Subject: Servo motor for our positioning axes

We build handling machines and need a brushless servo motor that drives each axis directly, with its position sensor built in. We expect to take 12,000 a year. It is a mid-range product: cost matters, but a motor that fails in the field costs us more.

At standstill it must hold 4.1 N m without a time limit. At 2,500 rpm it must give 3.9 N m from our 400 V three-phase drives, and 19.7 N m in short peaks. Cogging should stay below 0.1 N m peak to peak, and rotor inertia below 2.5 kg cm². After a power cut the axis must know its position over at least 3,000 turns, without homing and without a battery to change. The axes are horizontal, so no brake is needed.

Our mounting plates are fixed: 80 mm pilot to j6, 3 mm high, and four M6 screws on a 100 mm circle, put in from the motor side. Our couplings take a 19 k6 shaft end, 40 mm long, with a 6 mm keyway and an M6 centre thread; we supply the key. Belts load the shaft with up to 600 N across, midway along the shaft end, and 200 N along it.

Motors stand side by side at 100 mm. Nothing may reach more than 200 mm behind the mounting face or 95 mm above the shaft axis, cable plug excluded. Mass should stay under 4.5 kg. One hybrid cable with a nine-pole M23 x 1 coupling serves each motor; it must be able to leave forward, rearward or to one side.

Air reaches 40 °C, with dust and splashing water: IP54, winding insulation class F.

Your motor works winds, machines and assembles. Its lathes hold a diameter within 0.021 mm and no closer, and winding must be machine work.

The designer's answer:

**How much motor fits behind an 80 mm pilot**

The 100 mm pitch and the bolt circle lead me to an 87 mm square flange. With 3.5 mm of wall behind each flat, that leaves an 80 mm bore for the stator. I give the rotor a 46.5 mm stator bore and 60 mm of iron. At 4.1 N m the shear stress in the gap is T/(2πr²L) = 4.1/(2π × 0.02325² × 0.06) = 20 kPa, which a closed motor without a fan can hold if the heat gets out. Half the iron would need 40 kPa. Another 30 mm of iron would push the connector, turned rearward, to 208.5 mm against the 200 mm limit. So 60 mm it is.

I choose eight poles and twelve teeth, one coil to a tooth. A distributed winding in a closed ring has to pass slot openings under 2 mm wide, and its heads cross each other. Twelve separate teeth can be wound by machine from outside and closed into a ring afterwards. Each takes 100 turns of 0.56 mm wire: 24.6 mm² of copper in about 39 mm² of coil section, or 63%. The price is twelve joints, so each sheet has a tongue and a groove, and the ring is laser welded outside.

Four coils in series make a phase. With an estimated 0.65 mWb a pole and a winding factor of 0.866, the torque constant is 1.5 × 4 × 400 × 0.00065 × 0.866 × √2 = 1.91 N m/A, so 4.1 N m takes 2.15 A. At 2,500 rpm the induced voltage is about 290 V between leads, which leaves a 400 V drive some room at 3.9 N m. The peak takes 11.8 A. In proportion that would be 22.5 N m; I expect saturation to bring it to about 19.7, with nothing spare.

**A rotor that does not cog**

Magnets sit on the surface of the core. They are 4 mm thick, on an octagon 37 mm across flats, with a 0.25 mm glass band over them and 0.5 mm left to the teeth. Twelve teeth and eight poles cog 24 times a turn, every 15°. I split the rotor into two 30 mm cores set 7.5° apart, so the two halves oppose each other. A key in each sheet stands 3.75° beside a pole; turning the second core over gives the 7.5° with one die and one keyway. The magnets' sides lean outward by 13° against the next harmonic. The sixteen magnets add 0.19 kg × (20.5 mm)² = 0.8 kg cm², and the whole rotor comes to about 2.0.

**One axis for pilot, bearing and stator**

A separate front shield would put a joint with its own play between stator, bearing and pilot. I cast housing and flange in one piece instead, in A356 in a gravity die with four corner slides. The bore is machined first, and the front is turned on a mandrel in that bore. The rear shield, also gravity die cast A356, locates by an 80 mm spigot, its band 0.002 mm wider than f6, with 0.01 to 0.06 mm of play. The cover behind it has no bearing to align, so it is a thin pressure die casting in A380.

The belt load acts 32 mm ahead of the middle of the front bearing, and the bearings are 100.5 mm apart. That puts 600 × 132.5/100.5 = 791 N on the front and 191 N on the rear, so I use a 6204 in front and a 6202 behind. The front one is fixed: collar and circlip hold the inner ring, and a screwed 3 mm steel plate clamps the outer. The rear one slides under a wave spring of 64 N/mm, compressed 2.4 mm for about 150 N. When the aluminium housing outgrows the shaft by some 0.1 mm, the spring loses only 6 N. An O-ring in the seat keeps the outer ring from creeping; its drag can take up to 55 N more off the preload. The lathes can't hold the 0.016 mm band of H6, so both bearing seats have 0.021 mm, still within H7.

The shaft is C45, turned and ground. At the inner end of the keyway I count only a 15.5 mm circle: 24 MPa in bending and 27 MPa in torsion at peak torque, 52 MPa combined. Tripled for the notch that is 156 MPa, against some 240 MPa that C45 stands in lasting reversed bending. The size of the shaft end comes from the coupling, not from strength.

**Getting 100 W out**

Copper loss at standstill is 3 × 2.15² × 4.8 Ω = 67 W cold, and nearly 100 W at 140 °C. The stator ring is 80.1 mm in an 80 K7 seat. Heating the housing to 160 °C opens it by 80 × 23×10⁻⁶ × 140 = 0.26 mm, so the ring drops in. In service, if both stood at 115 °C, 0.08 mm of the 0.1 mm grip would be lost. The remaining 0.02 mm still presses with about 1 MPa over 15,000 mm², or some 2 kN of friction, against 490 N needed at peak torque. At the loose end of the K7 seat less than 0.01 mm is left, and nothing at the 124 °C that the housing may reach. There the resin has to carry the torque, which is to be tested hot; if it can't, the ring must be made larger. A 2 mm pin in the notch of one tooth sets the angle. Epoxy, poured under vacuum, fills the spaces round the coils and ties them to iron and housing.

PPS caps and aramid paper insulate the teeth. A ring-shaped FR4 board on the rear caps links all 24 coil ends, which saves hand-made joints. Ordinary FR4 is good for only 130 °C, too little for class F, so the board is of a grade rated for 155 °C, at a higher price. Laminations are 0.5 mm M400-50A, stamped and interlocked in progressive dies; over 1,500 sheets a motor pay for the dies.

**One cable, three directions**

I buy the encoder: 36 mm across, multiturn absolute, 4,096 turns, no battery, with data and supply on one pair. It sits in the rear shield on a 1:3 taper, with a spring tether against rotation. The winding sensor plugs into it, so one nine-pole M23 connector carries everything. Two fixed outlets would mean two versions of the motor, so I buy an angled connector that swivels through 330°.

Three phase leads plug into a header that rises from the board into a window in the shield. They lie in a slack loop above the encoder, and the earth lead in a bow beside it, which gives the swivel slack to draw on. The earth lug has its own screw on bare metal.

**Assembly and service**

Teeth are stacked, capped, lined and wound, closed into a ring and welded. The board is soldered on, the ring shrunk in and potted. The front bearing and its plate go in next. The finished rotor enters from behind between press centres, because its magnets would otherwise snatch at the teeth. Circlip, rear shield, connector, leads, encoder and cover follow. For service, four screws free the cover, and encoder and plugs come free from behind; the leads leave upward with the connector's upper half. The stator is shrunk and potted, so a burnt winding means a new housing too.

**Against the brief**

- Standstill torque 4.1 N m and 3.9 N m at 2,500 rpm: to be tested. By calculation 2.15 A gives the standstill torque, and I estimate the winding at 129 to 141 °C at the rated point, inside class F's 155 °C. At standstill one phase may carry √2 × 2.15 = 3.04 A steadily, twice its usual heat; how hot it gets must be worked out before release.
- Peak 19.7 N m: to be tested, no reserve. At 2,500 rpm it is missed: saturation lowers the induced voltage too, but a hot winding still needs 290 × 19.7/22.5 + √3 × 11.8 × 7 = 397 V before its reactance, which takes it past 400 V. The coils need fewer turns of thicker wire, the number to be worked out; drives and phase plug must then carry more current.
- Cogging: estimated under 0.03 N m; to be tested.
- Inertia: met, about 2.0 kg cm² against 2.5.
- Position memory: met, 4,096 turns against 3,000.
- Shaft loads: met for strength. With both loads and the preload always at full, the 6204 lasts about (12.7/1.04)³ = 1,800 million turns, or 12,000 h at top speed. Grease life at some 113 °C is to be tested.
- Interfaces: met, with pilot 80 j6 × 3, four 7 mm holes on 100, shaft end 19 k6 × 40, 6 mm keyway and M6. The lathe needs a 0.021 mm band for the pilot, and j6 is only 0.019 mm wide. So the pilot is turned from the lower limit of j6 upward, and the few that gauge over j6, by 0.002 mm at most, are polished down.
- Space: met. 87.2 mm wide with the rating plate (limit 100), 178.5 mm behind the face with the connector rearward (200), 84.2 mm above the axis (95).
- Mass: met. The design mass is 3.8 kg; my tally of the pieces comes nearer 4.1, under the 4.5 allowed.
- Cable: met for forward, rearward and one side. The stop blocks 30° round the other side. Toward a neighbour, 44 mm is free between the nose and the next connector; your plug and cable are to be checked against that.
- IP54: to be tested. The front bearing's own lips are the only seal at the shaft; if they leak, a shaft seal must be added.
- Cost: not costed; that is still due before release.

Two more weak spots. The encoder's plugs are rated for 125 °C and the housing may reach 124 °C, so a poorly cooling mounting plate uses up that margin, and plugs with a higher rating are then needed; many encoders of this kind are rated for only 115 °C, so the encoder's own limit is still to be checked. And the rear shield is fuller at the corners than the housing, so the M6 mounting screws need an angled or ball-ended key.

**Turns still to change**

The model that follows still has 100 turns a coil. How many must go depends on the winding's reactance at peak current, with the iron saturated, and on the current that your drives can give. Until both are known, the turns hold up its release.

design.py (build123d, millimetres) builds the pieces and their assembly, and ends with product, the parts list, where each made piece names the folder of its shop programs. Its other words: bodies: what moves as one, the first standing still; joins: how the copies of a body hold; joints: a tree, each at 0 in the pose drawn; holds_by: the pair that keeps a setting, or hand, or load; flexible: thin and springy; stops: copies that meet at the end of a range; cables: drawn only; order: each copy with the way it comes from, and how far; show: about six seconds of the product at work; stands: false if it is held, hung or bolted down; mounted: what a wall, door or bench holds; in_place: wound, tied or threaded where it sits; yearly: how many are made in a year; spec: the ratings, loads, sizes and flows of such a product; drives: what moves each axis; tolerances: datums, sizes and fits that matter, by piece. Part 1 of 2:

FILE: design.py
"""Brushless servo motor: 87 mm flange, 4.1 N m, 12 teeth, 8 poles, multiturn encoder, one rotatable M23 connector.

The pieces of the motor are built along z, with z = 0 at the mounting face, the shaft end toward +z and the top toward +y.
The pieces of the connector are built upright on its foot, with the nose toward +x.
"""

from functools import cache
from math import cos, radians, sin, sqrt, tan

from build123d import *


# Flange to IEC 60072: pilot 80 j6, four holes for M6 on a circle of 100
FRAME = 87
HALF = FRAME / 2
FLANGE_T, FLANGE_R = 8, 5
PILOT_D, PILOT_H = 80, 3
PILOT_BORE = 75
BOLT_CIRCLE, BOLT_HOLE = 100, 7
SPOT_D, SPOT_Z = 10.6, -7  # flat seats for the heads of ISO 4762 screws

# Body: four flat pads, with a bead in each recess between them
HOUSING_END, CREST_Z, SHIELD_END, REAR_Z = -117, -124, -157.5, -162
PAD, BEAD = 29, 3.2
REAR_PAD, REAR_BEAD = 32, 4.5
PAD_EDGE_R, BEAD_ROOT_R = 2, 1.5
RAMP_INSET, REAR_INSET = 0.3, 0.5

STOCK, COVER_STOCK = 1, 0.5
DEEP_DRAFT, MID_DRAFT, SHORT_DRAFT = 1.5, 3, 4
CAST_R = 1.5
LEAD_IN = 0.5

# Bearings (bore, outside, width, shoulder of the inner ring) and their seats
FRONT_BEARING, FRONT_BEARING_Z = (20, 47, 14, 28.6), -19
REAR_BEARING, REAR_BEARING_Z = (15, 35, 11, 21.4), -118
SEAT_FIT = 0.01  # k5 and k6 on the shaft, H7 in the bores
CLIP_Z = FRONT_BEARING_Z + FRONT_BEARING[2]
SHAFT_CLIP_T, SHAFT_GROOVE_D, SHAFT_GROOVE_W = 1.2, 19, 1.3  # DIN 471, 20 x 1.2
# Two nested turns give 64 N/mm, and 150 N over the 2.4 mm that they are set
WAVE_D, WAVE_BORE, WAVE_T, WAVE_TURNS, WAVE_H, WAVES = 34.5, 28.5, 0.4, 2, 2, 3

# Keeper plate of the front bearing, whose outer ring stands proud of its seat so that the screws clamp it
KEEPER_D, KEEPER_BORE, KEEPER_T, KEEPER_PLAY, KEEPER_NIP = 68, 41, 3, 0.4, 0.2
KEEPER_FLOOR = CLIP_Z - KEEPER_NIP
KEEPER_SCREW_R, KEEPER_THREAD_L, COUNTERSINK_D = 28, 8, 6.72
KEEPER_SCREWS = [(KEEPER_SCREW_R, 0), (0, KEEPER_SCREW_R), (-KEEPER_SCREW_R, 0), (0, -KEEPER_SCREW_R)]

# Inside of the housing
HUB_END, HUB_HOLE = -22, 42
STATOR_SEAT_D, HEAD_ROOM_D = 80, 77
STATOR_PIN_Z, STATOR_PIN_D, STATOR_PIN_L = -88, 2, 4
SCREW_X, SCREW_Y = 24.5, 37.5
SHIELD_SCREWS = [(i * SCREW_X, j * SCREW_Y) for i, j in ((1, 1), (-1, 1), (-1, -1), (1, -1))]
DOWEL_AT, DOWEL_D, DOWEL_L, DOWEL_DEPTH = (SCREW_Y, SCREW_X), 3, 10, 6
M4_DEPTH = 11

# Rear shield and cover
TAP_DRILL = {3: 2.5, 4: 3.3, 6: 5}
PITCH = {3: 0.5, 4: 0.7, 6: 1}
M4_CLEAR, M3_CLEAR, DOWEL_CLEAR = 4.5, 3.4, 3.2
SHIELD_PLAY, COVER_PLAY = 0.04, 0.08  # the shield carries a bearing, so its spigot is f6 in K7
SPIGOT_END, SPIGOT_BORE = -110, 74
REAR_HUB_D, REAR_HUB_END, REAR_HUB_HOLE = 43, -106, 28
WEB_Z = REAR_BEARING_Z - WAVE_H
FLOOR_Z = -124
COVER_SEAT_D, COVER_SEAT_END = 78, -151.5
ROOM_D, FLOOR_D = 72, 69
CORD, CORD_GROOVE_W, CORD_GROOVE_DEPTH = 1.5, 2, 1.2
SHIELD_CORD_Z, COVER_CORD_Z = -113.5, -155
SEAT_SQUEEZE = 0.2  # 13% of the cord: the bearing slides in it with 20 to 55 N
SEAT_CORD_Z, SEAT_GROOVE_D = REAR_BEARING_Z + REAR_BEARING[2] / 2, REAR_BEARING[1] + 2 * (CORD - SEAT_SQUEEZE)
WELL_D, WELL_Z = 7.5, -125
WELLS = [p for x, y in SHIELD_SCREWS for p in ((x, y), (y, x))]
SHIELD_RIBS, RIB_T, BOSS_D, BOSS_END = (0, 180, 240, 300), 4, 8, -114
WINDOW_SIZE, SENSOR_HOLE_D = (19, 10), 10.4
EARTH_R, EARTH_ANGLE = 30, 25
COVER_SPIGOT_END, COVER_BORE, COVER_WALL = -152.5, 72, 2.2
EAR_D, EAR_DEPTH, COVER_THREAD_L = 9.6, 2.2, 12
PRY_X, PRY_W, PRY_H, PRY_DEPTH = 20, 6, 1.5, 3.5

# Shaft end 19 k6 x 40 with a DIN 6885 keyway and a DIN 332 centre thread
SHAFT_D, SHAFT_L, TIP_CHAMFER = 19, 40, 0.8
SHOULDER_BREAK = 0.2
KEY_W, KEY_L, KEY_DEPTH, KEY_FROM_TIP = 6, 30, 3.5, 4.5
KEY_ANGLE = 16
CENTRE_THREAD, CENTRE_DEPTH, CENTRE_CONE_D = 6, 16, 8.5

# Stator
TEETH, SHEET, SHEETS = 12, 0.5, 120
TOOTH_ANGLE = 360 / TEETH
FIRST_TOOTH = 90
STACK = SHEET * SHEETS
STACK_FRONT = -34
STACK_REAR = STACK_FRONT - STACK
SHRINK_FIT = 0.1  # in a K7 seat, so that the housing still grips the ring when the motor is hot
STATOR_D, STATOR_BORE = STATOR_SEAT_D + SHRINK_FIT, 46.5
TOOTH_W, YOKE_X, NECK_X = 6.6, 35, 25.3
SHOE_W, SHOE_SLOPE = 10.4, 50
SLOT_R, TIP_R = 0.5, 0.3
TONGUE_AT, TONGUE_R, NOTCH_R, WELD_GROOVE = 38, 0.8, 1.2, 0.4
LOCK_D, LOCK_H, LOCK_GRIP = 1.5, 0.25, 0.02
TOOTH_LOCKS = [(27, 0), (37, 5.5), (37, -5.5)]
PEG_X, PEG_D, PEG_L = 36.3, 1.6, 2
# The liner's cuff laps the caps, and its flap runs on between the coil heads
LINER_T, LINER_LIP, CUFF, FLAP_X, FLAP_PROUD = 0.25, 3.2, 3, 24, 9
COIL_X0, COIL_X1 = NECK_X + LINER_T, YOKE_X - LINER_T
COIL_WINDOW, COIL_GAP = TOOTH_W + 2 * LINER_T, LINER_T / cos(radians(TOOTH_ANGLE / 2))
SADDLE_H, SADDLE_R, SADDLE_WALL = 4, 1, 1.8
CAP_R, TERMINAL_CAP_R, CAP_W, CAP_H, CAP_DRAFT = 37.6, 38.5, 18, 10, 1
CHEEK_R, CHEEK_W, CHEEK_H = 23.4, 9, 7.5
WIRE_D, WRAP_H = 0.56, 2
TERMINAL_X, TERMINAL_Y, TERMINAL_D, TERMINAL_L, TERMINAL_DEPTH, TERMINAL_GRIP = 36.55, 5.5, 1, 8, 3.5, 0.01
TERMINALS = [(TERMINAL_X, -TERMINAL_Y), (TERMINAL_X, TERMINAL_Y)]
POST_W, STUD_X, STUD_D, STUD_TIP_D, STUD_H = 7, 36.75, 2, 1.2, 3.2
BOARD_D, BOARD_BORE, BOARD_T, BOARD_TAB_W, BOARD_TAB_Y = 78, 61, 1.6, 18, 25.5
BOARD_Z = STACK_REAR - CAP_H
TERMINAL_HOLE, STUD_HOLE, HEADER_HOLE = 1.4, 2.3, 1.5
RESIN_Z, FLARE_L, FLARE_D = -107.5, 4.5, 49
SENSOR_R, SENSOR_ANGLE, SENSOR_D, SENSOR_L = 28.5, FIRST_TOOTH + 2 * TOOTH_ANGLE, 2.5, 6

# The header of the phases stands on the board and ends in the window of the rear shield
HEADER_Y, HEADER_SIZE, HEADER_PITCH, HEADER_PIN_D, HEADER_PIN_L = 29, (15, 6.4, 18), 5, 1.2, 2
HEADER_PINS = [(k * HEADER_PITCH, HEADER_Y) for k in (1, 0, -1)]
PHASE_PLUG_SIZE, PHASE_PLUG_DEPTH = (13.2, 4, 14), 9

# Rotor
POLES, MODULES, SKEW = 8, 2, 7.5
MODULE_SHEETS = SHEETS // MODULES
MODULE_L = STACK / MODULES
CORE_AF, CORE_BORE = 37, 22
PLATE_FIT, CORE_FIT = 0.06, 0.04  # the aluminium plates lose 0.03 when hot
CORE_SEAT_D = CORE_BORE + PLATE_FIT
RIDGE_W, RIDGE_R = 1, 20.7
CORE_KEY_W, CORE_KEY_R, CORE_KEYWAY_W, CORE_KEYWAY_R = 3.9, 10.25, 4, 10.1
CORE_LOCK_R, CORE_LOCKS, CORE_HOLE_R, CORE_HOLE_D = 16, 4, 14.5, 3.5
MAGNET_W, MAGNET_T, MAGNET_GAP, MAGNET_FLARE = 14, 4, 0.2, 13
ROTOR_D = CORE_AF + 2 * MAGNET_T
BAND_T, BAND_LAP = 0.25, 2
PLATE_T, PLATE_HOLE, PLATE_HOLE_R = 3, 3, 17
COLLAR_D, COLLAR_END = 27, STACK_FRONT + PLATE_T
CORE_SEAT_END, NECK_D = -99, 20
CORE_KEYWAY_ENDS = (CORE_SEAT_END, STACK_FRONT + 0.5)
REAR_SHOULDER_Z = REAR_BEARING_Z + REAR_BEARING[2]
STUB_Z, STUB_D, SHAFT_END = -119, 12, -123
RELIEF_DEPTH = 0.25

# Encoder with a 1:3 taper shaft and a spring tether
TAPER_D, TAPER_L, TAPER = 8, 7, 1 / 3
TAPER_SEAT_L, TAPER_THREAD_L = 8, 17
ENCODER_D, ENCODER_Z, ENCODER_L = 36, -126.3, 31
ENCODER_SCREW_Z, ENCODER_SCREW_L = -144, 35
TETHER_R, TETHER_T, TETHER_W = 24, 0.3, 10
PLUG_Z, PLUG_SIZE, PLUG_DEPTH, PLUG_GRIP = -149, (8, 6, 4), 4, 0.06
DATA_PLUG_ANGLE = 55
LUG_T, LUG_L, WASHER_T = 0.8, 13, 0.5

# M23 connector; its screws stand on a square of 19.8
SWIVEL_Z = -137.5
SEAT_Y, SEAT_W, SEAT_FRONT, SEAT_CORNER_R = 43.1, 50, CREST_Z + 0.5, 5
SEAT_STOCK_W, SEAT_STOCK_END = 38, -151.5
CABLE_HOLE, CABLE_HOLE_L, FOOT_THREAD_L = 16, 10, 5.2
FOOT_W, FOOT_T, FOOT_STEP, FOOT_SCREWS = 25.6, 3.7, 1.5, 19.8
FOOT_SCREW_PLACES = GridLocations(FOOT_SCREWS, FOOT_SCREWS, 2, 2).locations
NECK_OD, SWIVEL_H, SLEEVE_D = 25, 14.4, 18.5
LEDGE_W, LEDGE_H, FLUTE_D = 12, 11, 6.2
BARREL_D, BARREL_H, BARREL_END, BARREL_FLAT = 26.2, 28.7, 22.5, 12.4
SPINE_X, SPINE_R, CAP_SCREW_X = -8.2, 7, -11.3
NOSE_END, NOSE_D, NOSE_BORE, THREAD_D = 41, 21.2, 18.4, 23
STOP_ARC, STOP_ANGLE = 15, 90
PIN_X, PIN_L, PIN_CIRCLE_R = 12, 27, 5.6
POWER_PINS, SIGNAL_PINS = (200, 247, 293, 340), (30, 60, 90, 120, 150)

# Phases and earth are sleeved and tied in the front of the connector's neck; the screened encoder cable rises behind them
POWER_LEAD_D, SIGNAL_LEAD_D, PAIR_PITCH, DATA_CABLE_D = 2, 1, 1.1, 2.8
BUNDLE_X, BUNDLE_R, DATA_X = 2, 1.45, -5.2
DATA_ENTRY_Y, DATA_ENTRY_Z = 2.5, -7.5
BRAID_BORE, BRAID_D, BRAID_Z = 5, 5.8, (0, 10)
TIE_T, TIE_W, TIE_HEAD = 1, 2.5, (3.2, 4.4, 4)

# Slack for the swivel: the phases lie in a loop above the encoder, and the earth lead in a bow beside it
LOOP_AT, LOOP_R, LOOP_PITCH, LOOP_RISE = (-12, 23.5, -143.5), 8, 2.2, 4
BOW_AT, BOW_R, BOW_RISE = (7, 27.5, -133), 7, 3

# Labels, left blank
FILM_T = 0.2
TRIANGLE_Z, TRIANGLE_W, OCTAGON_Z, OCTAGON_AF = -38, 23, -19.7, 21
RATING_Z, RATING_SIZE = -65, (60, 30)

UP = (Align.CENTER, Align.CENTER, Align.MIN)
DOWN = (Align.CENTER, Align.CENTER, Align.MAX)
FLIP = Rot(180, 0, 0)


def polar(r, angle):
    return r * cos(radians(angle)), r * sin(radians(angle))


def lean(depth, angle):
    """How far a wall of that draft moves over its depth."""
    return abs(depth) * tan(radians(angle))


def section(points, radii=None, plane=Plane.XZ):
    """A closed section to revolve or extrude; radii rounds the corners of those numbers."""
    with BuildSketch(plane) as sketch:
        with BuildLine():
            Polyline(*points, close=True)
        make_face()
        for k, radius in (radii or {}).items():
            fillet(sketch.vertices().sort_by_distance((*points[k], 0))[0], radius)
    return sketch.sketch


def ring(inner, outer, z0, z1):
    """The section of a plain ring, by its diameters."""
    return section([(inner / 2, z0), (outer / 2, z0), (outer / 2, z1), (inner / 2, z1)])


def sector(r0, r1, middle, arc):
    with BuildSketch() as sketch:
        Circle(r1)
        Circle(r0, mode=Mode.SUBTRACT)
        Polygon((0, 0), polar(2 * r1, middle - arc / 2), polar(2 * r1, middle + arc / 2), align=None, mode=Mode.INTERSECT)
    return sketch.sketch


def drill_depth(d, depth):
    """The full diameter of a tap drill goes three pitches past its thread."""
    return depth + 3 * PITCH[d]


@cache
def blind_hole(d, depth, core=None, core_depth=None):
    """A hole from z = 0 downward, which may go on narrower, and ends in the point of a 140 degree drill."""
    core, core_depth = core or d, core_depth or depth
    wall = [(d / 2, -depth)] + [(core / 2, -depth)] * (core < d) + [(core / 2, -core_depth)] * (core_depth > depth)
    with BuildPart() as hole:
        revolve(section([(0, 0), (d / 2, 0), *wall, (0, -core_depth - lean(core / 2, 20))]), Axis.Z)
    return hole.part


def tapped_hole(d, depth):
    return blind_hole(d, depth, TAP_DRILL[d], drill_depth(d, depth))


def body_outline(pad, bead, z, inset=0):
    """The section of the body: a cross of four pads with a bead in each corner."""
    with BuildSketch(Plane.XY.offset(z)) as outline:
        Rectangle(FRAME, 2 * pad)
        Rectangle(2 * pad, FRAME)
        with GridLocations(2 * pad, 2 * pad, 2, 2):
            Circle(bead)
        corners = outline.vertices().sort_by_distance((0, 0, 0))
        fillet(corners[:8], BEAD_ROOT_R)
        fillet(outline.vertices().sort_by_distance((0, 0, 0))[-8:], PAD_EDGE_R)
        if inset:
            offset(amount=-inset)
    return outline.sketch


# ---------------------------------------------------------------- castings


def core_radius(z):
    """The housing's bore as cast."""
    return STATOR_SEAT_D / 2 - STOCK - lean(z - HOUSING_END + STOCK, DEEP_DRAFT)


@cache
def housing_casting():
    rear = HOUSING_END - STOCK
    wall, hole_r = HUB_END - STOCK, HUB_HOLE / 2 - STOCK
    tip_r = (HALF - FLANGE_R) * sqrt(2) + FLANGE_R
    with BuildPart() as casting:
        with BuildSketch(Plane.XY.offset(STOCK)):
            RectangleRounded(FRAME, FRAME, FLANGE_R)
        extrude(amount=-FLANGE_T - 2 * STOCK)
        # The back of the flange has draft for the corner slides
        back = [(0, -FLANGE_T - lean(tip_r, DEEP_DRAFT)), (2 * tip_r, -FLANGE_T + lean(tip_r, DEEP_DRAFT))]
        revolve(section([*back, (2 * tip_r, rear), (0, rear)]), Axis.Z, mode=Mode.SUBTRACT)
        extrude(body_outline(PAD, BEAD, STOCK), amount=rear - STOCK, dir=(0, 0, 1))
        # The pilot is cast as a full disc, on which the riser stands
        pilot_r = PILOT_D / 2 + STOCK
        with Locations((0, 0, STOCK)):
            Cone(pilot_r + lean(PILOT_H, SHORT_DRAFT), pilot_r, PILOT_H, align=UP)
        # One core from the rear forms the stator bore and the hub's hole
        core = [(0, rear), (core_radius(rear), rear), (core_radius(wall), wall), (hole_r, wall), (hole_r - lean(wall, MID_DRAFT), 0), (0, 0)]
        revolve(section(core, {2: CAST_R, 3: CAST_R, 4: CAST_R}), Axis.Z, mode=Mode.SUBTRACT)
    return casting.part


STATOR_PIN_PLACE = Pos(HALF - STATOR_PIN_L, 0, STATOR_PIN_Z) * Rot(0, 90, 0)


def make_housing():
    seat_r, bore_r, recess_r = (FRONT_BEARING[1] + SEAT_FIT) / 2, STATOR_SEAT_D / 2, (KEEPER_D + KEEPER_PLAY) / 2
    with BuildPart() as housing:
        add(housing_casting())
        # Mounting face and pilot
        revolve(section([(0, PILOT_H), (PILOT_D / 2 - LEAD_IN, PILOT_H), (PILOT_D / 2, PILOT_H - LEAD_IN), (PILOT_D / 2, 0),
                         (FRAME, 0), (FRAME, 2 * PILOT_H), (0, 2 * PILOT_H)]), Axis.Z, mode=Mode.SUBTRACT)
        # Dish inside the pilot, recess of the keeper plate, and bearing seat
        revolve(section([(0, PILOT_H), (PILOT_BORE / 2, PILOT_H), (recess_r, PILOT_H + recess_r - PILOT_BORE / 2), (recess_r, KEEPER_FLOOR),
                         (seat_r + LEAD_IN, KEEPER_FLOOR), (seat_r, KEEPER_FLOOR - LEAD_IN), (seat_r, FRONT_BEARING_Z), (HUB_HOLE / 2, FRONT_BEARING_Z),
                         (HUB_HOLE / 2, HUB_END), (0, HUB_END)]), Axis.Z, mode=Mode.SUBTRACT)
        with Locations(*[(x, y, KEEPER_FLOOR) for x, y in KEEPER_SCREWS]):
            add(tapped_hole(3, KEEPER_THREAD_L), mode=Mode.SUBTRACT)
        # Rear face, stator seat, room for the coil heads, and the hub's face, on which the potting mandrel seals; the long lead-in spares the O-ring
        revolve(section([(0, HUB_END), (HEAD_ROOM_D / 2, HUB_END), (HEAD_ROOM_D / 2, STACK_FRONT), (bore_r, STACK_FRONT), (bore_r, HOUSING_END + 2 * LEAD_IN),
                         (bore_r + LEAD_IN, HOUSING_END), (FRAME, HOUSING_END), (FRAME, CREST_Z), (0, CREST_Z)]), Axis.Z, mode=Mode.SUBTRACT)
        with PolarLocations(BOLT_CIRCLE / 2, 4, 45):
            Cylinder(BOLT_HOLE / 2, 2 * FLANGE_T, align=DOWN, mode=Mode.SUBTRACT)
            with Locations((0, 0, SPOT_Z)):
                Cylinder(SPOT_D / 2, FLANGE_T / 2, align=DOWN, mode=Mode.SUBTRACT)
        # Under the rating plate, a pin stands into the bore and keys the stator by the notch of one tooth
        with Locations(STATOR_PIN_PLACE):
            Cylinder(STATOR_PIN_D / 2, STATOR_PIN_L, align=UP, mode=Mode.SUBTRACT)
        with Locations(*[Pos(x, y, HOUSING_END) * FLIP for x, y in SHIELD_SCREWS]):
            add(tapped_hole(4, M4_DEPTH), mode=Mode.SUBTRACT)
        with Locations(Pos(*DOWEL_AT, HOUSING_END) * FLIP):
            add(blind_hole(DOWEL_D, DOWEL_DEPTH, DOWEL_D - 0.2, DOWEL_DEPTH + 1), mode=Mode.SUBTRACT)
    return housing.part


def make_keeper_plate():
    with BuildPart() as keeper:
        with BuildSketch():
            Circle(KEEPER_D / 2)
            Circle(KEEPER_BORE / 2, mode=Mode.SUBTRACT)
        extrude(amount=KEEPER_T)
        with Locations(*[(x, y, KEEPER_T) for x, y in KEEPER_SCREWS]):
            CounterSinkHole(M3_CLEAR / 2, COUNTERSINK_D / 2, counter_sink_angle=90)
    return keeper.part


@cache
def shield_ways():
    """Ways through the web for the header of the phases and for the sensor's plug."""
    with BuildPart() as ways:
        with BuildSketch(Plane.XY.offset(FLOOR_Z - STOCK - CAST_R)):
            with Locations((0, HEADER_Y)):
                RectangleRounded(*WINDOW_SIZE, 2.5)
            with Locations(polar(SENSOR_R, SENSOR_ANGLE)):
                Circle(SENSOR_HOLE_D / 2)
        extrude(amount=WEB_Z - FLOOR_Z + STOCK + CAST_R, taper=SHORT_DRAFT + 1)
    return ways.part


@cache
def shield_casting():
    front, rear = HOUSING_END + STOCK, SHIELD_END - STOCK
    lip, nose, floor = SPIGOT_END + STOCK, REAR_HUB_END + STOCK, FLOOR_Z - STOCK
    spigot_r, room_r = STATOR_SEAT_D / 2 + STOCK, COVER_SEAT_D / 2 - STOCK
    seat_r, hole_r = REAR_BEARING[1] / 2 - STOCK, REAR_HUB_HOLE / 2 - STOCK
    with BuildPart() as casting:
        # The die parts at the crest of the ramp
        loft([body_outline(PAD, BEAD, front, RAMP_INSET), body_outline(REAR_PAD, REAR_BEAD, CREST_Z),
              body_outline(REAR_PAD, REAR_BEAD, rear, REAR_INSET)], ruled=True)
        # A pad of stock under the connector, so that its seat cleans up all over
        pad = [(SEAT_Y - STOCK, CREST_Z), (HALF + STOCK, CREST_Z), (SEAT_Y + STOCK, SEAT_STOCK_END + STOCK), (SEAT_Y - STOCK, SEAT_STOCK_END - STOCK)]
        extrude(section(pad, plane=Plane.YZ), amount=SEAT_STOCK_W / 2, both=True)
        # Spigot and bearing hub, with a trough between them
        with Locations((0, 0, front)):
            Cone(spigot_r + lean(lip - front, MID_DRAFT), spigot_r, lip - front, align=UP)
        hub_foot = REAR_HUB_D / 2 + lean(nose - WEB_Z, MID_DRAFT)
        with Locations((0, 0, WEB_Z)):
            Cone(hub_foot, REAR_HUB_D / 2, nose - WEB_Z, align=UP)
        trough = [(REAR_HUB_D / 2, nose), (hub_foot, WEB_Z), (SPIGOT_BORE / 2 - lean(nose - WEB_Z, MID_DRAFT), WEB_Z), (SPIGOT_BORE / 2, nose)]
        revolve(section(trough, {1: CAST_R, 2: CAST_R}), Axis.Z, mode=Mode.SUBTRACT)
        # Ribs, and bosses for the tether and earth screws
        with BuildSketch(Plane.XY.offset(WEB_Z)):
            with Locations(*[Rot(0, 0, a) * Pos((REAR_HUB_D + SPIGOT_BORE) / 4, 0) for a in (*SHIELD_RIBS, EARTH_ANGLE)]):
                Rectangle((SPIGOT_BORE - REAR_HUB_D) / 2 + 2, RIB_T)
        extrude(amount=BOSS_END - WEB_Z - 1, taper=SHORT_DRAFT)
        with Locations((TETHER_R, 0, WEB_Z), (-TETHER_R, 0, WEB_Z), (*polar(EARTH_R, EARTH_ANGLE), WEB_Z)):
            Cone(BOSS_D / 2 + lean(BOSS_END - WEB_Z, SHORT_DRAFT), BOSS_D / 2, BOSS_END - WEB_Z, align=UP)
        # Bearing bore
        ledge = WEB_Z + STOCK
        revolve(section([(0, nose), (seat_r, nose), (seat_r - lean(nose - ledge, MID_DRAFT), ledge), (hole_r, ledge),
                         (hole_r - lean(ledge - floor, SHORT_DRAFT), floor), (0, floor)]), Axis.Z, mode=Mode.SUBTRACT)
        # Encoder room; beyond the cover's seat its wall is thick enough for blind threads under the connector
        step = COVER_SEAT_END - STOCK
        room = [(0, rear), (room_r, rear), (room_r - lean(step - rear, MID_DRAFT), step), (ROOM_D / 2, step),
                (ROOM_D / 2 - lean(floor - step, DEEP_DRAFT), floor), (0, floor)]
        revolve(section(room, {2: STOCK, 4: CAST_R}), Axis.Z, mode=Mode.SUBTRACT)
        add(shield_ways(), mode=Mode.SUBTRACT)
    return casting.part


def spigot_cut(d, play, face, end, cord_z):
    """What the lathe takes off a joint face, its spigot and the O-ring groove."""
    r = (d - play) / 2
    root, z0, z1 = d / 2 - CORD_GROOVE_DEPTH, cord_z - CORD_GROOVE_W / 2, cord_z + CORD_GROOVE_W / 2
    return section([(FRAME, face), (r, face), (r, z0), (root, z0), (root, z1), (r, z1), (r, end - LEAD_IN), (r - LEAD_IN, end),
                    (r - 6, end), (r - 6, end + 2 * STOCK), (FRAME, end + 2 * STOCK)])


SEAT_PLANE = Plane((0, SEAT_Y, SWIVEL_Z), x_dir=(0, 0, 1), z_dir=(0, 1, 0))
COVER_SCREWS = [(i * REAR_PAD, j * REAR_PAD) for i, j in ((1, 1), (-1, 1), (-1, -1), (1, -1))]


def make_rear_shield():
    seat_r, room_r = (REAR_BEARING[1] + SEAT_FIT) / 2, COVER_SEAT_D / 2
    with BuildPart() as shield:
        add(shield_casting())
        revolve(spigot_cut(STATOR_SEAT_D, SHIELD_PLAY, HOUSING_END, SPIGOT_END, SHIELD_CORD_Z), Axis.Z, mode=Mode.SUBTRACT)
        # Sliding seat of the rear bearing
        revolve(section([(0, REAR_HUB_END + 2), (REAR_HUB_D / 2 + 1, REAR_HUB_END + 2), (REAR_HUB_D / 2 + 1, REAR_HUB_END), (seat_r + LEAD_IN, REAR_HUB_END),
                         (seat_r, REAR_HUB_END - LEAD_IN), (seat_r, WEB_Z), (REAR_HUB_HOLE / 2, WEB_Z), (REAR_HUB_HOLE / 2, FLOOR_Z), (0, FLOOR_Z)]), Axis.Z, mode=Mode.SUBTRACT)
        # An O-ring in the seat keeps the outer ring from creeping round in the warm aluminium
        revolve(ring(0, SEAT_GROOVE_D, SEAT_CORD_Z - CORD_GROOVE_W / 2, SEAT_CORD_Z + CORD_GROOVE_W / 2), Axis.Z, mode=Mode.SUBTRACT)
        # Floor of the encoder room, seat of the cover, and rear face
        revolve(section([(0, FLOOR_Z), (FLOOR_D / 2, FLOOR_Z), (FLOOR_D / 2, COVER_SEAT_END), (room_r, COVER_SEAT_END), (room_r, SHIELD_END + 2 * LEAD_IN),
                         (room_r + LEAD_IN, SHIELD_END), (FRAME, SHIELD_END), (FRAME, REAR_Z), (0, REAR_Z)]), Axis.Z, mode=Mode.SUBTRACT)
        # Four wells take the screws, and four more lighten the corners
        with Locations(*[(x, y, WELL_Z) for x, y in WELLS]):
            Cylinder(WELL_D / 2, WELL_Z - SHIELD_END, align=DOWN, mode=Mode.SUBTRACT)
        with Locations(*[(x, y, WELL_Z) for x, y in SHIELD_SCREWS]):
            Cylinder(M4_CLEAR / 2, HOUSING_END - WELL_Z, align=UP, mode=Mode.SUBTRACT)
        with Locations((*DOWEL_AT, HOUSING_END)):
            Cylinder(DOWEL_CLEAR / 2, HOUSING_END - WELL_Z + 1, align=DOWN, mode=Mode.SUBTRACT)
        with Locations(*[Pos(x, y, SHIELD_END) * FLIP for x, y in COVER_SCREWS]):
            add(tapped_hole(4, COVER_THREAD_L), mode=Mode.SUBTRACT)
        with Locations((TETHER_R, 0, FLOOR_Z), (-TETHER_R, 0, FLOOR_Z)):
            Cylinder(3 / 2, BOSS_END - FLOOR_Z, align=UP, mode=Mode.SUBTRACT)
        with Locations((*polar(EARTH_R, EARTH_ANGLE), FLOOR_Z)):
            Cylinder(4 / 2, BOSS_END - FLOOR_Z, align=UP, mode=Mode.SUBTRACT)
        # The connector's seat is milled level, and runs out in the draft
        with BuildSketch(SEAT_PLANE):
            with Locations((SEAT_FRONT - SWIVEL_Z, 0)):
                RectangleRounded(SEAT_W, SEAT_W, SEAT_CORNER_R, align=(Align.MAX, Align.CENTER))
        extrude(amount=2 * STOCK, mode=Mode.SUBTRACT)
        with BuildSketch(SEAT_PLANE):
            Circle(CABLE_HOLE / 2)
        extrude(amount=-CABLE_HOLE_L, mode=Mode.SUBTRACT)
        # The foot's screws stand outside its O-ring, so their holes are blind
        with Locations(*[SEAT_PLANE.location * place for place in FOOT_SCREW_PLACES]):
            add(tapped_hole(3, FOOT_THREAD_L), mode=Mode.SUBTRACT)
    return shield.part


@cache
def pry_notches():
    """Two notches in the underside of the cover's joint face, outside the seal, take a screwdriver."""
    with BuildPart() as notches:
        with BuildSketch(Plane.XY.offset(SHIELD_END + COVER_STOCK).reverse()):
            with Locations((PRY_X, HALF - REAR_INSET), (-PRY_X, HALF - REAR_INSET)):
                RectangleRounded(PRY_W, 2 * PRY_DEPTH, 1)
        extrude(amount=COVER_STOCK + PRY_H, taper=7)
    return notches.part


@cache
def cover_casting():
    front, lip, inside = SHIELD_END + COVER_STOCK, COVER_SPIGOT_END + COVER_STOCK, REAR_Z + COVER_WALL
    spigot_r, seat = COVER_SEAT_D / 2 + COVER_STOCK, REAR_Z + EAR_DEPTH
    with BuildPart() as casting:
        extrude(body_outline(REAR_PAD, REAR_BEAD, front, REAR_INSET), amount=front - REAR_Z, dir=(0, 0, -1), taper=2.3)
        fillet(casting.edges().group_by(Axis.Z)[0], 0.8)
        with Locations((0, 0, front)):
            Cone(spigot_r + lean(lip - front, MID_DRAFT), spigot_r, lip - front, align=UP)
        dish = [(0, lip), (COVER_BORE / 2, lip), (COVER_BORE / 2 - lean(lip - inside, SHORT_DRAFT), inside), (0, inside)]
        revolve(section(dish, {2: CAST_R}), Axis.Z, mode=Mode.SUBTRACT)
        # The corners are lowered for the screw heads
        with Locations(*[(x, y, seat) for x, y in COVER_SCREWS]):
            Cone(EAR_D / 2 + lean(EAR_DEPTH, 7), EAR_D / 2, EAR_DEPTH, align=DOWN, mode=Mode.SUBTRACT)
            Cone(M4_CLEAR / 2, M4_CLEAR / 2 + lean(front - seat, 6), front - seat, align=UP, mode=Mode.SUBTRACT)
        add(pry_notches(), mode=Mode.SUBTRACT)
    return casting.part


def make_rear_cover():
    with BuildPart() as cover:
        add(cover_casting())
        revolve(spigot_cut(COVER_SEAT_D, COVER_PLAY, SHIELD_END, COVER_SPIGOT_END, COVER_CORD_Z), Axis.Z, mode=Mode.SUBTRACT)
    return cover.part


# ---------------------------------------------------------------- rotor

# Diameter and rear end of each step of the shaft, from the tip
SHAFT_STEPS = [(SHAFT_D + SEAT_FIT, 0), (FRONT_BEARING[0] + SEAT_FIT, FRONT_BEARING_Z), (COLLAR_D, COLLAR_END), (CORE_SEAT_D, CORE_SEAT_END),
               (NECK_D, REAR_SHOULDER_Z), (REAR_BEARING[0] + SEAT_FIT, STUB_Z), (STUB_D, SHAFT_END)]
# Root diameter and rear flank of the circlip groove and of the reliefs at the ground shoulders
SHAFT_GROOVES = [(SHAFT_D - 2 * RELIEF_DEPTH, 0), (SHAFT_GROOVE_D, CLIP_Z), (FRONT_BEARING[0] - 2 * RELIEF_DEPTH, FRONT_BEARING_Z),
                 (CORE_BORE - 2 * RELIEF_DEPTH, COLLAR_END - SHAFT_GROOVE_W), (REAR_BEARING[0] - 2 * RELIEF_DEPTH, REAR_SHOULDER_Z - SHAFT_GROOVE_W)]
STEP_CHAMFER = 0.3


def shaft_profile(stock=(0,) * len(SHAFT_STEPS)):
    """Diameter and z of each corner from the tip; every step has a chamfer toward the end that its piece comes from."""
    tip, journal, collar, *rest = [d + 2 * extra for (d, _), extra in zip(SHAFT_STEPS, stock)]
    points = [(tip - 2 * TIP_CHAMFER, SHAFT_L), (tip, SHAFT_L - TIP_CHAMFER), (tip, 0), (journal - 2 * SHOULDER_BREAK, 0), (journal, -SHOULDER_BREAK),
              (journal, FRONT_BEARING_Z), (collar - 2 * STEP_CHAMFER, FRONT_BEARING_Z), (collar, FRONT_BEARING_Z - STEP_CHAMFER)]
    for d, narrower, (_, end) in zip([collar, *rest], [*rest, None], SHAFT_STEPS[2:]):
        points += [(d, end + STEP_CHAMFER), (d - 2 * STEP_CHAMFER, end)] + [(narrower, end)] * bool(narrower)
    return points


def make_shaft():
    with BuildPart() as shaft:
        revolve(section([(0, SHAFT_L), *[(d / 2, z) for d, z in shaft_profile()], (0, SHAFT_END)]), Axis.Z)
        for d, z in SHAFT_GROOVES:
            revolve(ring(d, 2 * COLLAR_D, z, z + SHAFT_GROOVE_W), Axis.Z, mode=Mode.SUBTRACT)
        with BuildSketch(Plane((0, SHAFT_D / 2 - KEY_DEPTH, SHAFT_L - KEY_FROM_TIP - KEY_L / 2), x_dir=(0, 0, 1), z_dir=(0, 1, 0))):
            SlotOverall(KEY_L, KEY_W)
        extrude(amount=KEY_W, mode=Mode.SUBTRACT)
        # A shallow keyway, open to the rear, clocks both cores
        with BuildSketch(Plane((0, CORE_KEYWAY_R, 0), x_dir=(0, 0, 1), z_dir=(0, 1, 0))):
            with Locations((sum(CORE_KEYWAY_ENDS) / 2, 0)):
                SlotCenterToCenter(CORE_KEYWAY_ENDS[1] - CORE_KEYWAY_ENDS[0], CORE_KEYWAY_W)
        extrude(amount=CORE_KEYWAY_W, mode=Mode.SUBTRACT)
        with Locations((0, 0, SHAFT_L)):
            add(tapped_hole(CENTRE_THREAD, CENTRE_DEPTH), mode=Mode.SUBTRACT)
            Cone(0, CENTRE_CONE_D / 2, lean(CENTRE_CONE_D / 2, 60), align=DOWN, mode=Mode.SUBTRACT)
        # Seat of the encoder: 8 mm, taper 1:3, M4
        with Locations(Pos(0, 0, SHAFT_END) * FLIP):
            add(tapped_hole(4, TAPER_THREAD_L), mode=Mode.SUBTRACT)
            Cone((TAPER_D - TAPER * TAPER_SEAT_L) / 2, TAPER_D / 2, TAPER_SEAT_L, align=DOWN, mode=Mode.SUBTRACT)
    return shaft.part


def lamination(outline, locks, pierced):
    """One sheet. Its half-sheared pegs grip the pits of the next; the last of a stack has holes for them instead."""
    with BuildPart() as sheet:
        extrude(outline, amount=SHEET)
        with Locations(*locks):
            Cylinder(LOCK_D / 2, SHEET if pierced else LOCK_H, align=UP, mode=Mode.SUBTRACT)
        if not pierced:
            with Locations(*[(x, y, SHEET) for x, y in locks]):
                Cylinder((LOCK_D + LOCK_GRIP) / 2, LOCK_H, align=UP)
    return sheet.part


ROTOR_LOCKS = [polar(CORE_LOCK_R, 180 / POLES + 360 * k / CORE_LOCKS) for k in range(CORE_LOCKS)]


@cache
def rotor_outline():
    """Eight flats for the magnets, with a ridge between each two; a hole under each pole saves inertia."""
    with BuildSketch() as outline:
        RegularPolygon(CORE_AF / 2, POLES, major_radius=False, rotation=180 / POLES)
        with PolarLocations(RIDGE_R - 1, POLES, 180 / POLES):
            RectangleRounded(2, RIDGE_W, TIP_R)
        Circle((CORE_SEAT_D - CORE_FIT) / 2, mode=Mode.SUBTRACT)
        # The key stands half the skew beside a pole, and the second core goes on turned over
        with PolarLocations(CORE_KEY_R, 1, 90 + SKEW / 2):
            RectangleRounded(2, CORE_KEY_W, TIP_R, align=(Align.MIN, Align.CENTER))
        with PolarLocations(CORE_HOLE_R, POLES):
            Circle(CORE_HOLE_D / 2, mode=Mode.SUBTRACT)
    return outline.sketch


def make_rotor_lamination():
    return lamination(rotor_outline(), ROTOR_LOCKS, False)


def make_rotor_end_lamination():
    return lamination(rotor_outline(), ROTOR_LOCKS, True)


def make_magnet():
    """Its foot lies between two ridges, and its sides lean outward to the pole width that cancels the cogging which the skew leaves."""
    side = [(CORE_AF / 2 + h, MAGNET_W / 2 + lean(h, MAGNET_FLARE)) for h in (0, 2 * MAGNET_T)]
    with BuildPart() as magnet:
        with BuildSketch(Plane.XY.offset(MAGNET_GAP / 2)):
            Polygon(*[(x, -y) for x, y in side], *side[::-1], align=None)
            Circle(ROTOR_D / 2, mode=Mode.INTERSECT)
        extrude(amount=MODULE_L - MAGNET_GAP)
    return magnet.part


def make_balance_plate():
    """Its holes take the balancing weights."""
    with BuildPart() as plate:
        revolve(ring(CORE_BORE, ROTOR_D, 0, PLATE_T), Axis.Z)
        chamfer(plate.edges().filter_by(GeomType.CIRCLE).group_by(Axis.Z)[-1], STEP_CHAMFER)
        with PolarLocations(PLATE_HOLE_R, POLES):
            Hole(PLATE_HOLE / 2)
    return plate.part


def make_rotor_band():
    with BuildPart() as band:
        revolve(ring(ROTOR_D, ROTOR_D + 2 * BAND_T, STACK_REAR - BAND_LAP, STACK_FRONT + BAND_LAP), Axis.Z)
    return band.part


# ---------------------------------------------------------------- stator; one tooth lies along +x


@cache
def tooth_outline():
    side, tip_x = TOOTH_ANGLE / 2, NECK_X - (SHOE_W - TOOTH_W) / 2 / tan(radians(SHOE_SLOPE))
    flank = [(0, SHOE_W / 2), (tip_x, SHOE_W / 2), (NECK_X, TOOTH_W / 2), (YOKE_X, TOOTH_W / 2), (YOKE_X, CAP_W), (STATOR_D, CAP_W)]
    with BuildSketch() as outline:
        add(sector(STATOR_BORE / 2, STATOR_D / 2, 0, TOOTH_ANGLE))
        Polygon(*[(x, -y) for x, y in flank], *flank[::-1], align=None, mode=Mode.INTERSECT)
        fillet([v for v in outline.vertices() if abs(abs(v.Y) - TOOTH_W / 2) < 1e-6], SLOT_R)
        fillet([v for v in outline.vertices() if abs(abs(v.Y) - SHOE_W / 2) < 1e-6], TIP_R)
        # The weld between two teeth lies in a groove, below the shrink fit
        chamfer(outline.vertices().group_by(Axis.X)[-1], WELD_GROOVE)
        with Locations(polar(TONGUE_AT, side)):
            Circle(TONGUE_R)
        with Locations(polar(TONGUE_AT, -side)):
            Circle(TONGUE_R, mode=Mode.SUBTRACT)
        with Locations((STATOR_D / 2, 0)):
            Circle(NOTCH_R, mode=Mode.SUBTRACT)
        with Locations((PEG_X, 0)):
            Circle(PEG_D / 2, mode=Mode.SUBTRACT)
    return outline.sketch


def make_tooth_lamination():
    return lamination(tooth_outline(), TOOTH_LOCKS, False)


def make_tooth_end_lamination():
    return lamination(tooth_outline(), TOOTH_LOCKS, True)


def slot_middle(x):
    """The plane between two teeth."""
    return lean(x, TOOTH_ANGLE / 2)


@cache
def liner_outline():
    """It lies on the shoe, the flank and the yoke of one side of a tooth; after winding, its flap is folded over the coil."""
    lip, lift = Vector(polar(LINER_LIP, 180 - SHOE_SLOPE)), Vector(polar(LINER_T, 90 - SHOE_SLOPE))
    neck = Vector(NECK_X, TOOTH_W / 2)
    points = [tuple(neck + lip)[:2], (NECK_X, TOOTH_W / 2), (YOKE_X, TOOTH_W / 2), (YOKE_X, slot_middle(YOKE_X)), (FLAP_X, slot_middle(FLAP_X)),
              (FLAP_X, slot_middle(FLAP_X) - COIL_GAP), (COIL_X1, slot_middle(COIL_X1) - COIL_GAP), (COIL_X1, COIL_WINDOW / 2),
              (NECK_X + lean(LINER_T, SHOE_SLOPE / 2), COIL_WINDOW / 2), tuple(neck + lip + lift)[:2]]
    return section(points, {1: SLOT_R, 2: SLOT_R, 7: SLOT_R - LINER_T, 8: SLOT_R - LINER_T}, Plane.XY)


@cache
def make_slot_liner():
    flap = [(x, slot_middle(x) - inset) for x, inset in ((FLAP_X, 0), (FLAP_X, COIL_GAP), (COIL_X1, COIL_GAP), (COIL_X1, 0))]
    with BuildPart() as liner:
        extrude(liner_outline(), amount=STACK / 2 + CUFF, both=True)
        extrude(section(flap, plane=Plane.XY), amount=STACK / 2 + FLAP_PROUD, both=True)
    return liner.part


def cap_body(outer_r, height):
    """A saddle between two cheeks carries the wire round the end of the tooth. All three are flush with the iron, so that the liner's cuff lies on them."""
    tip_x, saddle_x = NECK_X - (CHEEK_W - TOOTH_W) / 2 / tan(radians(SHOE_SLOPE)), NECK_X - 1
    shoe = [(0, CHEEK_W / 2), (tip_x, CHEEK_W / 2), (NECK_X, TOOTH_W / 2)]
    with BuildPart() as cap:
        with BuildSketch():
            with Locations((YOKE_X, 0)):
                Rectangle(CAP_W, CAP_W, align=(Align.MIN, Align.CENTER))
        extrude(amount=height, taper=CAP_DRAFT)
        Cone(outer_r, outer_r - lean(height, CAP_DRAFT), height, align=UP, mode=Mode.INTERSECT)
        extrude(section([*[(x, -y) for x, y in shoe], *shoe[::-1]], plane=Plane.XY), amount=CHEEK_H, taper=CAP_DRAFT)
        Cone(CHEEK_R, CHEEK_R + lean(CHEEK_H, CAP_DRAFT), CHEEK_H, align=UP, mode=Mode.SUBTRACT)
        saddle = [(-TOOTH_W / 2, 0), (TOOTH_W / 2, 0), (TOOTH_W / 2, SADDLE_H), (-TOOTH_W / 2, SADDLE_H)]
        extrude(section(saddle, {2: SADDLE_R, 3: SADDLE_R}, Plane.YZ.offset(saddle_x)), amount=YOKE_X + 1 - saddle_x, dir=(1, 0, 0))
        with BuildSketch():
            with Locations(((NECK_X + YOKE_X) / 2, 0)):
                RectangleRounded(YOKE_X - NECK_X - 1, TOOTH_W - 2 * SADDLE_WALL, 0.8)
        extrude(amount=SADDLE_H - SADDLE_WALL, taper=MID_DRAFT, mode=Mode.SUBTRACT)
        with Locations((PEG_X, 0)):
            Cone(PEG_D / 2 - 0.13, PEG_D / 2 - 0.06, PEG_L, align=DOWN)
    return cap.part


@cache
def make_coil_cap():
    return cap_body(CAP_R, CAP_H)


@cache
def make_terminal_cap():
    """Two steps hold the terminals, with room for the wire's wraps; the board lies on the post between them, and its stud leads the board on."""
    with BuildPart() as cap:
        add(cap_body(TERMINAL_CAP_R, CAP_H))
        with BuildSketch(Plane.XY.offset(CAP_H - WRAP_H)):
            with Locations((TERMINAL_X, (POST_W + CAP_W) / 2), (TERMINAL_X, -(POST_W + CAP_W) / 2)):
                Rectangle(CAP_W / 2, CAP_W)
        extrude(amount=WRAP_H, mode=Mode.SUBTRACT)
        with Locations(*[(x, y, CAP_H - WRAP_H) for x, y in TERMINALS]):
            Cylinder((TERMINAL_D - TERMINAL_GRIP) / 2, TERMINAL_DEPTH, align=DOWN, mode=Mode.SUBTRACT)
        with Locations((STUD_X, 0, CAP_H)):
            Cone(STUD_D / 2, STUD_TIP_D / 2, STUD_H, align=UP)
    return cap.part


@cache
def make_terminal():
    """Its star-swaged foot is drawn plain, as a light press fit"""
    with BuildPart() as pin:
        Cylinder(TERMINAL_D / 2, TERMINAL_L, align=UP)
        chamfer(pin.edges().filter_by(GeomType.CIRCLE), 0.3)
    return pin.part


def coil_build(x):
    """How thick the winding is at x: it grows with its slot from the shoe to the yoke."""
    return slot_middle(x) - COIL_GAP - COIL_WINDOW / 2


@cache
def coil_envelope():
    """The outside of the winding, with both ends of its wire led to the terminals and wrapped round them."""
    build, step = coil_build(COIL_X1), -STACK / 2 - CAP_H + WRAP_H
    with BuildPart() as envelope:
        with BuildSketch(Plane.YZ.offset(COIL_X1).reverse()):
            RectangleRounded(COIL_WINDOW + 2 * build, STACK + 2 * (SADDLE_H + build), SADDLE_R + build)
        extrude(amount=COIL_X1 - COIL_X0, taper=TOOTH_ANGLE / 2)
        with Locations(*[(x, y, step) for x, y in TERMINALS]):
            Cylinder(TERMINAL_D / 2 + WIRE_D, 3 * WIRE_D, align=DOWN)
            with Locations((0, 0, -0.7 * WIRE_D)):
                Cylinder(WIRE_D / 2, TERMINAL_X - COIL_X1 + WIRE_D, rotation=(0, -90, 0), align=UP)
    return envelope.part


def make_coil():
    """100 turns drawn as one body"""
    with BuildPart() as coil:
        add(coil_envelope())
        with BuildSketch(Plane.YZ):
            RectangleRounded(COIL_WINDOW, STACK + 2 * SADDLE_H, SADDLE_R)
        extrude(amount=STATOR_D, mode=Mode.SUBTRACT)
        with Locations(Pos(), FLIP):
            add(make_slot_liner(), mode=Mode.SUBTRACT)
        with Locations(*TERMINALS):
            Cylinder(TERMINAL_D / 2, 2 * STACK, mode=Mode.SUBTRACT)
    return coil.part


TOOTH_PLACES = [Rot(0, 0, FIRST_TOOTH + k * TOOTH_ANGLE) for k in range(TEETH)]
STACK_MIDDLE, FRONT_CAP, REAR_CAP = Pos(0, 0, STACK_FRONT - STACK / 2), Pos(0, 0, STACK_FRONT), Pos(0, 0, STACK_REAR) * FLIP
TERMINAL_PLACES = [REAR_CAP * Pos(x, y, CAP_H - WRAP_H - TERMINAL_DEPTH) for x, y in TERMINALS]
BOARD_PLACE = Pos(0, 0, BOARD_Z - BOARD_T)
HEADER_PLACE = BOARD_PLACE * Pos(0, HEADER_Y) * Rot(0, 180, 0)
PHASE_PLUG_PLACE = HEADER_PLACE * Pos(0, 0, HEADER_SIZE[2] - PHASE_PLUG_DEPTH)
# The sensor's tip lies on the head of a coil, inside the board's bore
SENSOR_PLACE = Pos(*polar(SENSOR_R, SENSOR_ANGLE), STACK_REAR - SADDLE_H - coil_build(SENSOR_R + SENSOR_D / 2) - SENSOR_L)

def make_potting():
    """Resin fills the housing round the coils, from the hub's face to above the board; its bore is flared to lead the rotor in."""
    with BuildPart() as wound_tooth:
        with Locations(STACK_MIDDLE, STACK_MIDDLE * FLIP):
            add(make_slot_liner())
        add(STACK_MIDDLE * coil_envelope())
        add(FRONT_CAP * make_coil_cap())
        add(REAR_CAP * make_terminal_cap())
        with Locations(*TERMINAL_PLACES):
            add(make_terminal())
    with BuildSketch(Plane.XY.offset(STACK_REAR)) as gaps:
        Circle(COIL_X1)
        Circle(STATOR_BORE / 2, mode=Mode.SUBTRACT)
        coil_sides = [(x, side * slot_middle(x)) for x, side in ((COIL_X0, -1), (YOKE_X, -1), (YOKE_X, 1), (COIL_X0, 1))]
        with Locations(*TOOTH_PLACES):
            add(tooth_outline(), mode=Mode.SUBTRACT)
            add(liner_outline(), mode=Mode.SUBTRACT)
            add(liner_outline().mirror(Plane.XZ), mode=Mode.SUBTRACT)
            Polygon(*coil_sides, align=None, mode=Mode.SUBTRACT)
    rear_head = [(STATOR_BORE / 2, STACK_REAR), (STATOR_SEAT_D / 2, STACK_REAR), (STATOR_SEAT_D / 2, RESIN_Z), (FLARE_D / 2, RESIN_Z), (STATOR_BORE / 2, RESIN_Z + FLARE_L)]
    with BuildPart() as potting:
        revolve(ring(STATOR_BORE, HEAD_ROOM_D, STACK_FRONT, HUB_END), Axis.Z)
        revolve(section(rear_head), Axis.Z)
        extrude(BOARD_PLACE * board_outline(), amount=BOARD_T, dir=(0, 0, 1), mode=Mode.SUBTRACT)
        add(HEADER_PLACE * make_phase_header(), mode=Mode.SUBTRACT)
        add(SENSOR_PLACE * make_temperature_sensor(), mode=Mode.SUBTRACT)
        with Locations(*TOOTH_PLACES):
            add(wound_tooth.part, mode=Mode.SUBTRACT)
        extrude(gaps.sketch.faces().sort_by(SortBy.AREA)[-TEETH:], amount=STACK, dir=(0, 0, 1))
    return potting.solids().sort_by(SortBy.VOLUME)[-1]


@cache
def board_outline():
    """A narrow ring, which leaves the resin a wide way in, with a tab for the header."""
    with BuildSketch() as bore:
        Circle(BOARD_BORE / 2)
        with Locations((0, BOARD_TAB_Y)):
            Rectangle(BOARD_TAB_W, BOARD_D, align=(Align.CENTER, Align.MIN), mode=Mode.SUBTRACT)
        fillet(bore.vertices().sort_by(Axis.Y)[-4:], 1)
    with BuildSketch() as outline:
        Circle(BOARD_D / 2)
        add(bore.sketch, mode=Mode.SUBTRACT)
    return outline.sketch


def make_connection_board():
    with BuildPart() as board:
        with BuildSketch():
            add(board_outline())
            with Locations(*TOOTH_PLACES):
                with Locations(*TERMINALS):
                    Circle(TERMINAL_HOLE / 2, mode=Mode.SUBTRACT)
                with Locations((STUD_X, 0)):
                    Circle(STUD_HOLE / 2, mode=Mode.SUBTRACT)
            with Locations(*HEADER_PINS):
                Circle(HEADER_HOLE / 2, mode=Mode.SUBTRACT)
        extrude(amount=BOARD_T)
    return board.part


def make_phase_plug(grip=PLUG_GRIP):
    """A three-pole housing with a key along one side."""
    width, height, length = PHASE_PLUG_SIZE
    with BuildPart() as plug:
        Box(width, height + grip, length, align=UP)
        with Locations((HEADER_PITCH / 2, height / 2, 0)):
            Box(1.5, 1, length, align=UP)
    return plug.part


def make_phase_header():
    """Its contacts are left out inside the shroud"""
    with BuildPart() as header:
        Box(*HEADER_SIZE, align=UP)
        chamfer(header.edges().group_by(Axis.Z)[-1], STEP_CHAMFER)
        with Locations((0, 0, HEADER_SIZE[2] - PHASE_PLUG_DEPTH)):
            add(make_phase_plug(grip=0), mode=Mode.SUBTRACT)
        with Locations(*[(x, 0) for x, _ in HEADER_PINS]):
            Cylinder(HEADER_PIN_D / 2, HEADER_PIN_L, align=DOWN)
    return header.part


def make_temperature_sensor():
    with BuildPart() as sensor:
        Cylinder(SENSOR_D / 2, SENSOR_L, align=UP)
        fillet(sensor.edges().group_by(Axis.Z)[-1], 0.8)
    return sensor.part


# ---------------------------------------------------------------- labels


def label(outline):
    with BuildPart() as film:
        extrude(outline, amount=FILM_T)
    return film.part


def make_heat_label():
    with BuildSketch() as triangle:
        RegularPolygon(TRIANGLE_W / sqrt(3) + 0.5, 3, rotation=180)
        fillet(triangle.vertices(), 0.8)
    return label(triangle.sketch)


def make_shaft_label():
    with BuildSketch() as octagon:
        RegularPolygon(OCTAGON_AF / 2, 8, major_radius=False, rotation=22.5)
        fillet(octagon.vertices(), 0.8)
    return label(octagon.sketch)


def make_rating_plate():
    with BuildSketch() as plate:
        RectangleRounded(*RATING_SIZE, 2)
    return label(plate.sketch)


# ---------------------------------------------------------------- bought: encoder


def make_encoder_body():
    with BuildPart() as body:
        with Locations((0, 0, ENCODER_Z)):
            Cylinder(ENCODER_D / 2, ENCODER_L, align=DOWN)
        chamfer(body.edges().filter_by(GeomType.CIRCLE), 0.8)
        Cylinder(TAPER_D / 2 + 1.05, -REAR_Z, align=DOWN, mode=Mode.SUBTRACT)
        with Locations(*PLUG_PLACES):
            add(make_encoder_plug(grip=0), mode=Mode.SUBTRACT)
    return body.part


def make_encoder_shaft():
    tip, r = SHAFT_END + TAPER_L, TAPER_D / 2
    with BuildPart() as shaft:
        revolve(section([(2.15, tip), (r - TAPER * TAPER_L / 2, tip), (r, SHAFT_END), (r, ENCODER_Z), (r + 1, ENCODER_Z),
                         (r + 1, ENCODER_SCREW_Z), (2.15, ENCODER_SCREW_Z)]), Axis.Z)
    return shaft.part


def make_encoder_tether():
    knee, toe, top = ENCODER_D / 2 + 1, TETHER_R + 4.5, ENCODER_Z + TETHER_T
    arm = [(0, ENCODER_Z), (knee + TETHER_T, ENCODER_Z), (knee + TETHER_T, FLOOR_Z - TETHER_T), (toe, FLOOR_Z - TETHER_T),
           (toe, FLOOR_Z), (knee, FLOOR_Z), (knee, top), (0, top)]
    with BuildPart() as tether:
        extrude(section(arm), amount=TETHER_W / 2, both=True)
        mirror(about=Plane.YZ)
        with Locations((0, 0, ENCODER_Z)):
            Cylinder(ENCODER_D / 2 - 2, TETHER_T, align=UP)
            Cylinder(TAPER_D, TETHER_T, align=UP, mode=Mode.SUBTRACT)
        with Locations((TETHER_R, 0, FLOOR_Z), (-TETHER_R, 0, FLOOR_Z)):
            Cylinder(M3_CLEAR / 2, TETHER_T, align=DOWN, mode=Mode.SUBTRACT)
    return tether.part


PLUG_ANGLES = (DATA_PLUG_ANGLE, SENSOR_ANGLE)
PLUG_PLACES = [Rot(0, 0, a) * Pos(ENCODER_D / 2 - PLUG_DEPTH, 0, PLUG_Z) for a in PLUG_ANGLES]


def make_encoder_plug(grip=PLUG_GRIP):
    """A two-pole housing with a key along one side."""
    length, width, height = PLUG_SIZE
    with BuildPart() as plug:
        Box(length, width + grip, height, align=(Align.MIN, Align.CENTER, Align.CENTER))
        with Locations((0, 1, height / 2)):
            Box(length, 1, 0.8, align=(Align.MIN, Align.CENTER, Align.MIN))
    return plug.part


def make_earth_lug():
    with BuildPart() as lug:
        with BuildSketch():
            Circle(4)
            Rectangle(LUG_L, 3, align=(Align.MIN, Align.CENTER))
            Circle(4.3 / 2, mode=Mode.SUBTRACT)
        extrude(amount=LUG_T)
        with BuildSketch(Plane.YZ.offset(LUG_L)):
            with Locations((0, 1.8)):
                Circle(1.8)
        extrude(amount=-6)
    return lug.part


# ---------------------------------------------------------------- bought: connector

BARREL_AXIS = Axis((0, 0, BARREL_H), (1, 0, 0))
BARREL_PLANE = Plane.YZ.shift_origin((0, 0, BARREL_H))
SWIVEL_CORD, SWIVEL_CORD_Z, LIP_Z, SNAP_Z, SNAP_T = 1.2, 9, 2, 4, 0.8
FOOT_SEAL_D = 18


def barrel_section(points):
    """A section about the barrel's axis, as (x, radius)."""
    return section([(x, BARREL_H + r) for x, r in points])


def flutes(places=FOOT_SCREW_PLACES):
    """The straight way of the foot's screws and their driver."""
    with BuildPart() as ways:
        with Locations(*[Pos(0, 0, FOOT_T) * place for place in places]):
            Cylinder(FLUTE_D / 2, BARREL_H + BARREL_FLAT, align=UP)
    return ways.part


def make_connector_foot():
    with BuildPart() as foot:
        with BuildSketch():
            RectangleRounded(FOOT_W - 0.8, FOOT_W - 0.8, 2.5)
        extrude(amount=FOOT_STEP)
        with BuildSketch(Plane.XY.offset(FOOT_STEP)):
            RectangleRounded(FOOT_W, FOOT_W, 2.9)
        extrude(amount=FOOT_T - FOOT_STEP)
        # Neck, with a flat ledge on each side and a flute over each screw
        revolve(ring(0, NECK_OD, FOOT_T, SWIVEL_H - 0.3), Axis.Z)
        with BuildSketch(Plane.XY.offset(FOOT_T)):
            Rectangle(FOOT_W, LEDGE_W)
            Rectangle(LEDGE_W, FOOT_W)
        extrude(amount=LEDGE_H - FOOT_T)
        add(flutes(), mode=Mode.SUBTRACT)
        revolve(ring(0, NECK_OD - 3.6, FOOT_T, SWIVEL_H), Axis.Z)
        # Stop of the swivel
        extrude(Pos(0, 0, SWIVEL_H - 4) * sector(NECK_OD / 2 - 1, SPINE_R - SPINE_X - 0.5, STOP_ANGLE, STOP_ARC), amount=3)
        revolve(ring(0, CABLE_HOLE, 0, LIP_Z), Axis.Z, mode=Mode.SUBTRACT)
        revolve(ring(0, SLEEVE_D + 0.1, LIP_Z, SWIVEL_H), Axis.Z, mode=Mode.SUBTRACT)
        revolve(ring(0, SLEEVE_D + 2, SNAP_Z, SNAP_Z + SNAP_T), Axis.Z, mode=Mode.SUBTRACT)
        revolve(ring(0, SLEEVE_D + 1.6 * SWIVEL_CORD, SWIVEL_CORD_Z - 0.85, SWIVEL_CORD_Z + 0.85), Axis.Z, mode=Mode.SUBTRACT)
        revolve(ring(FOOT_SEAL_D - 0.5, FOOT_SEAL_D + 3.5, 0, CORD_GROOVE_DEPTH), Axis.Z, mode=Mode.SUBTRACT)
        with Locations(*FOOT_SCREW_PLACES):
            Cylinder(3.2 / 2, FOOT_T, align=UP, mode=Mode.SUBTRACT)
    return foot.part


# The line along which the angled shell opens, as (x, height above the barrel's axis)
SEAM = [(-18, 12.4), (-9, 6), (-4.5, 6), (18, -16.5)]
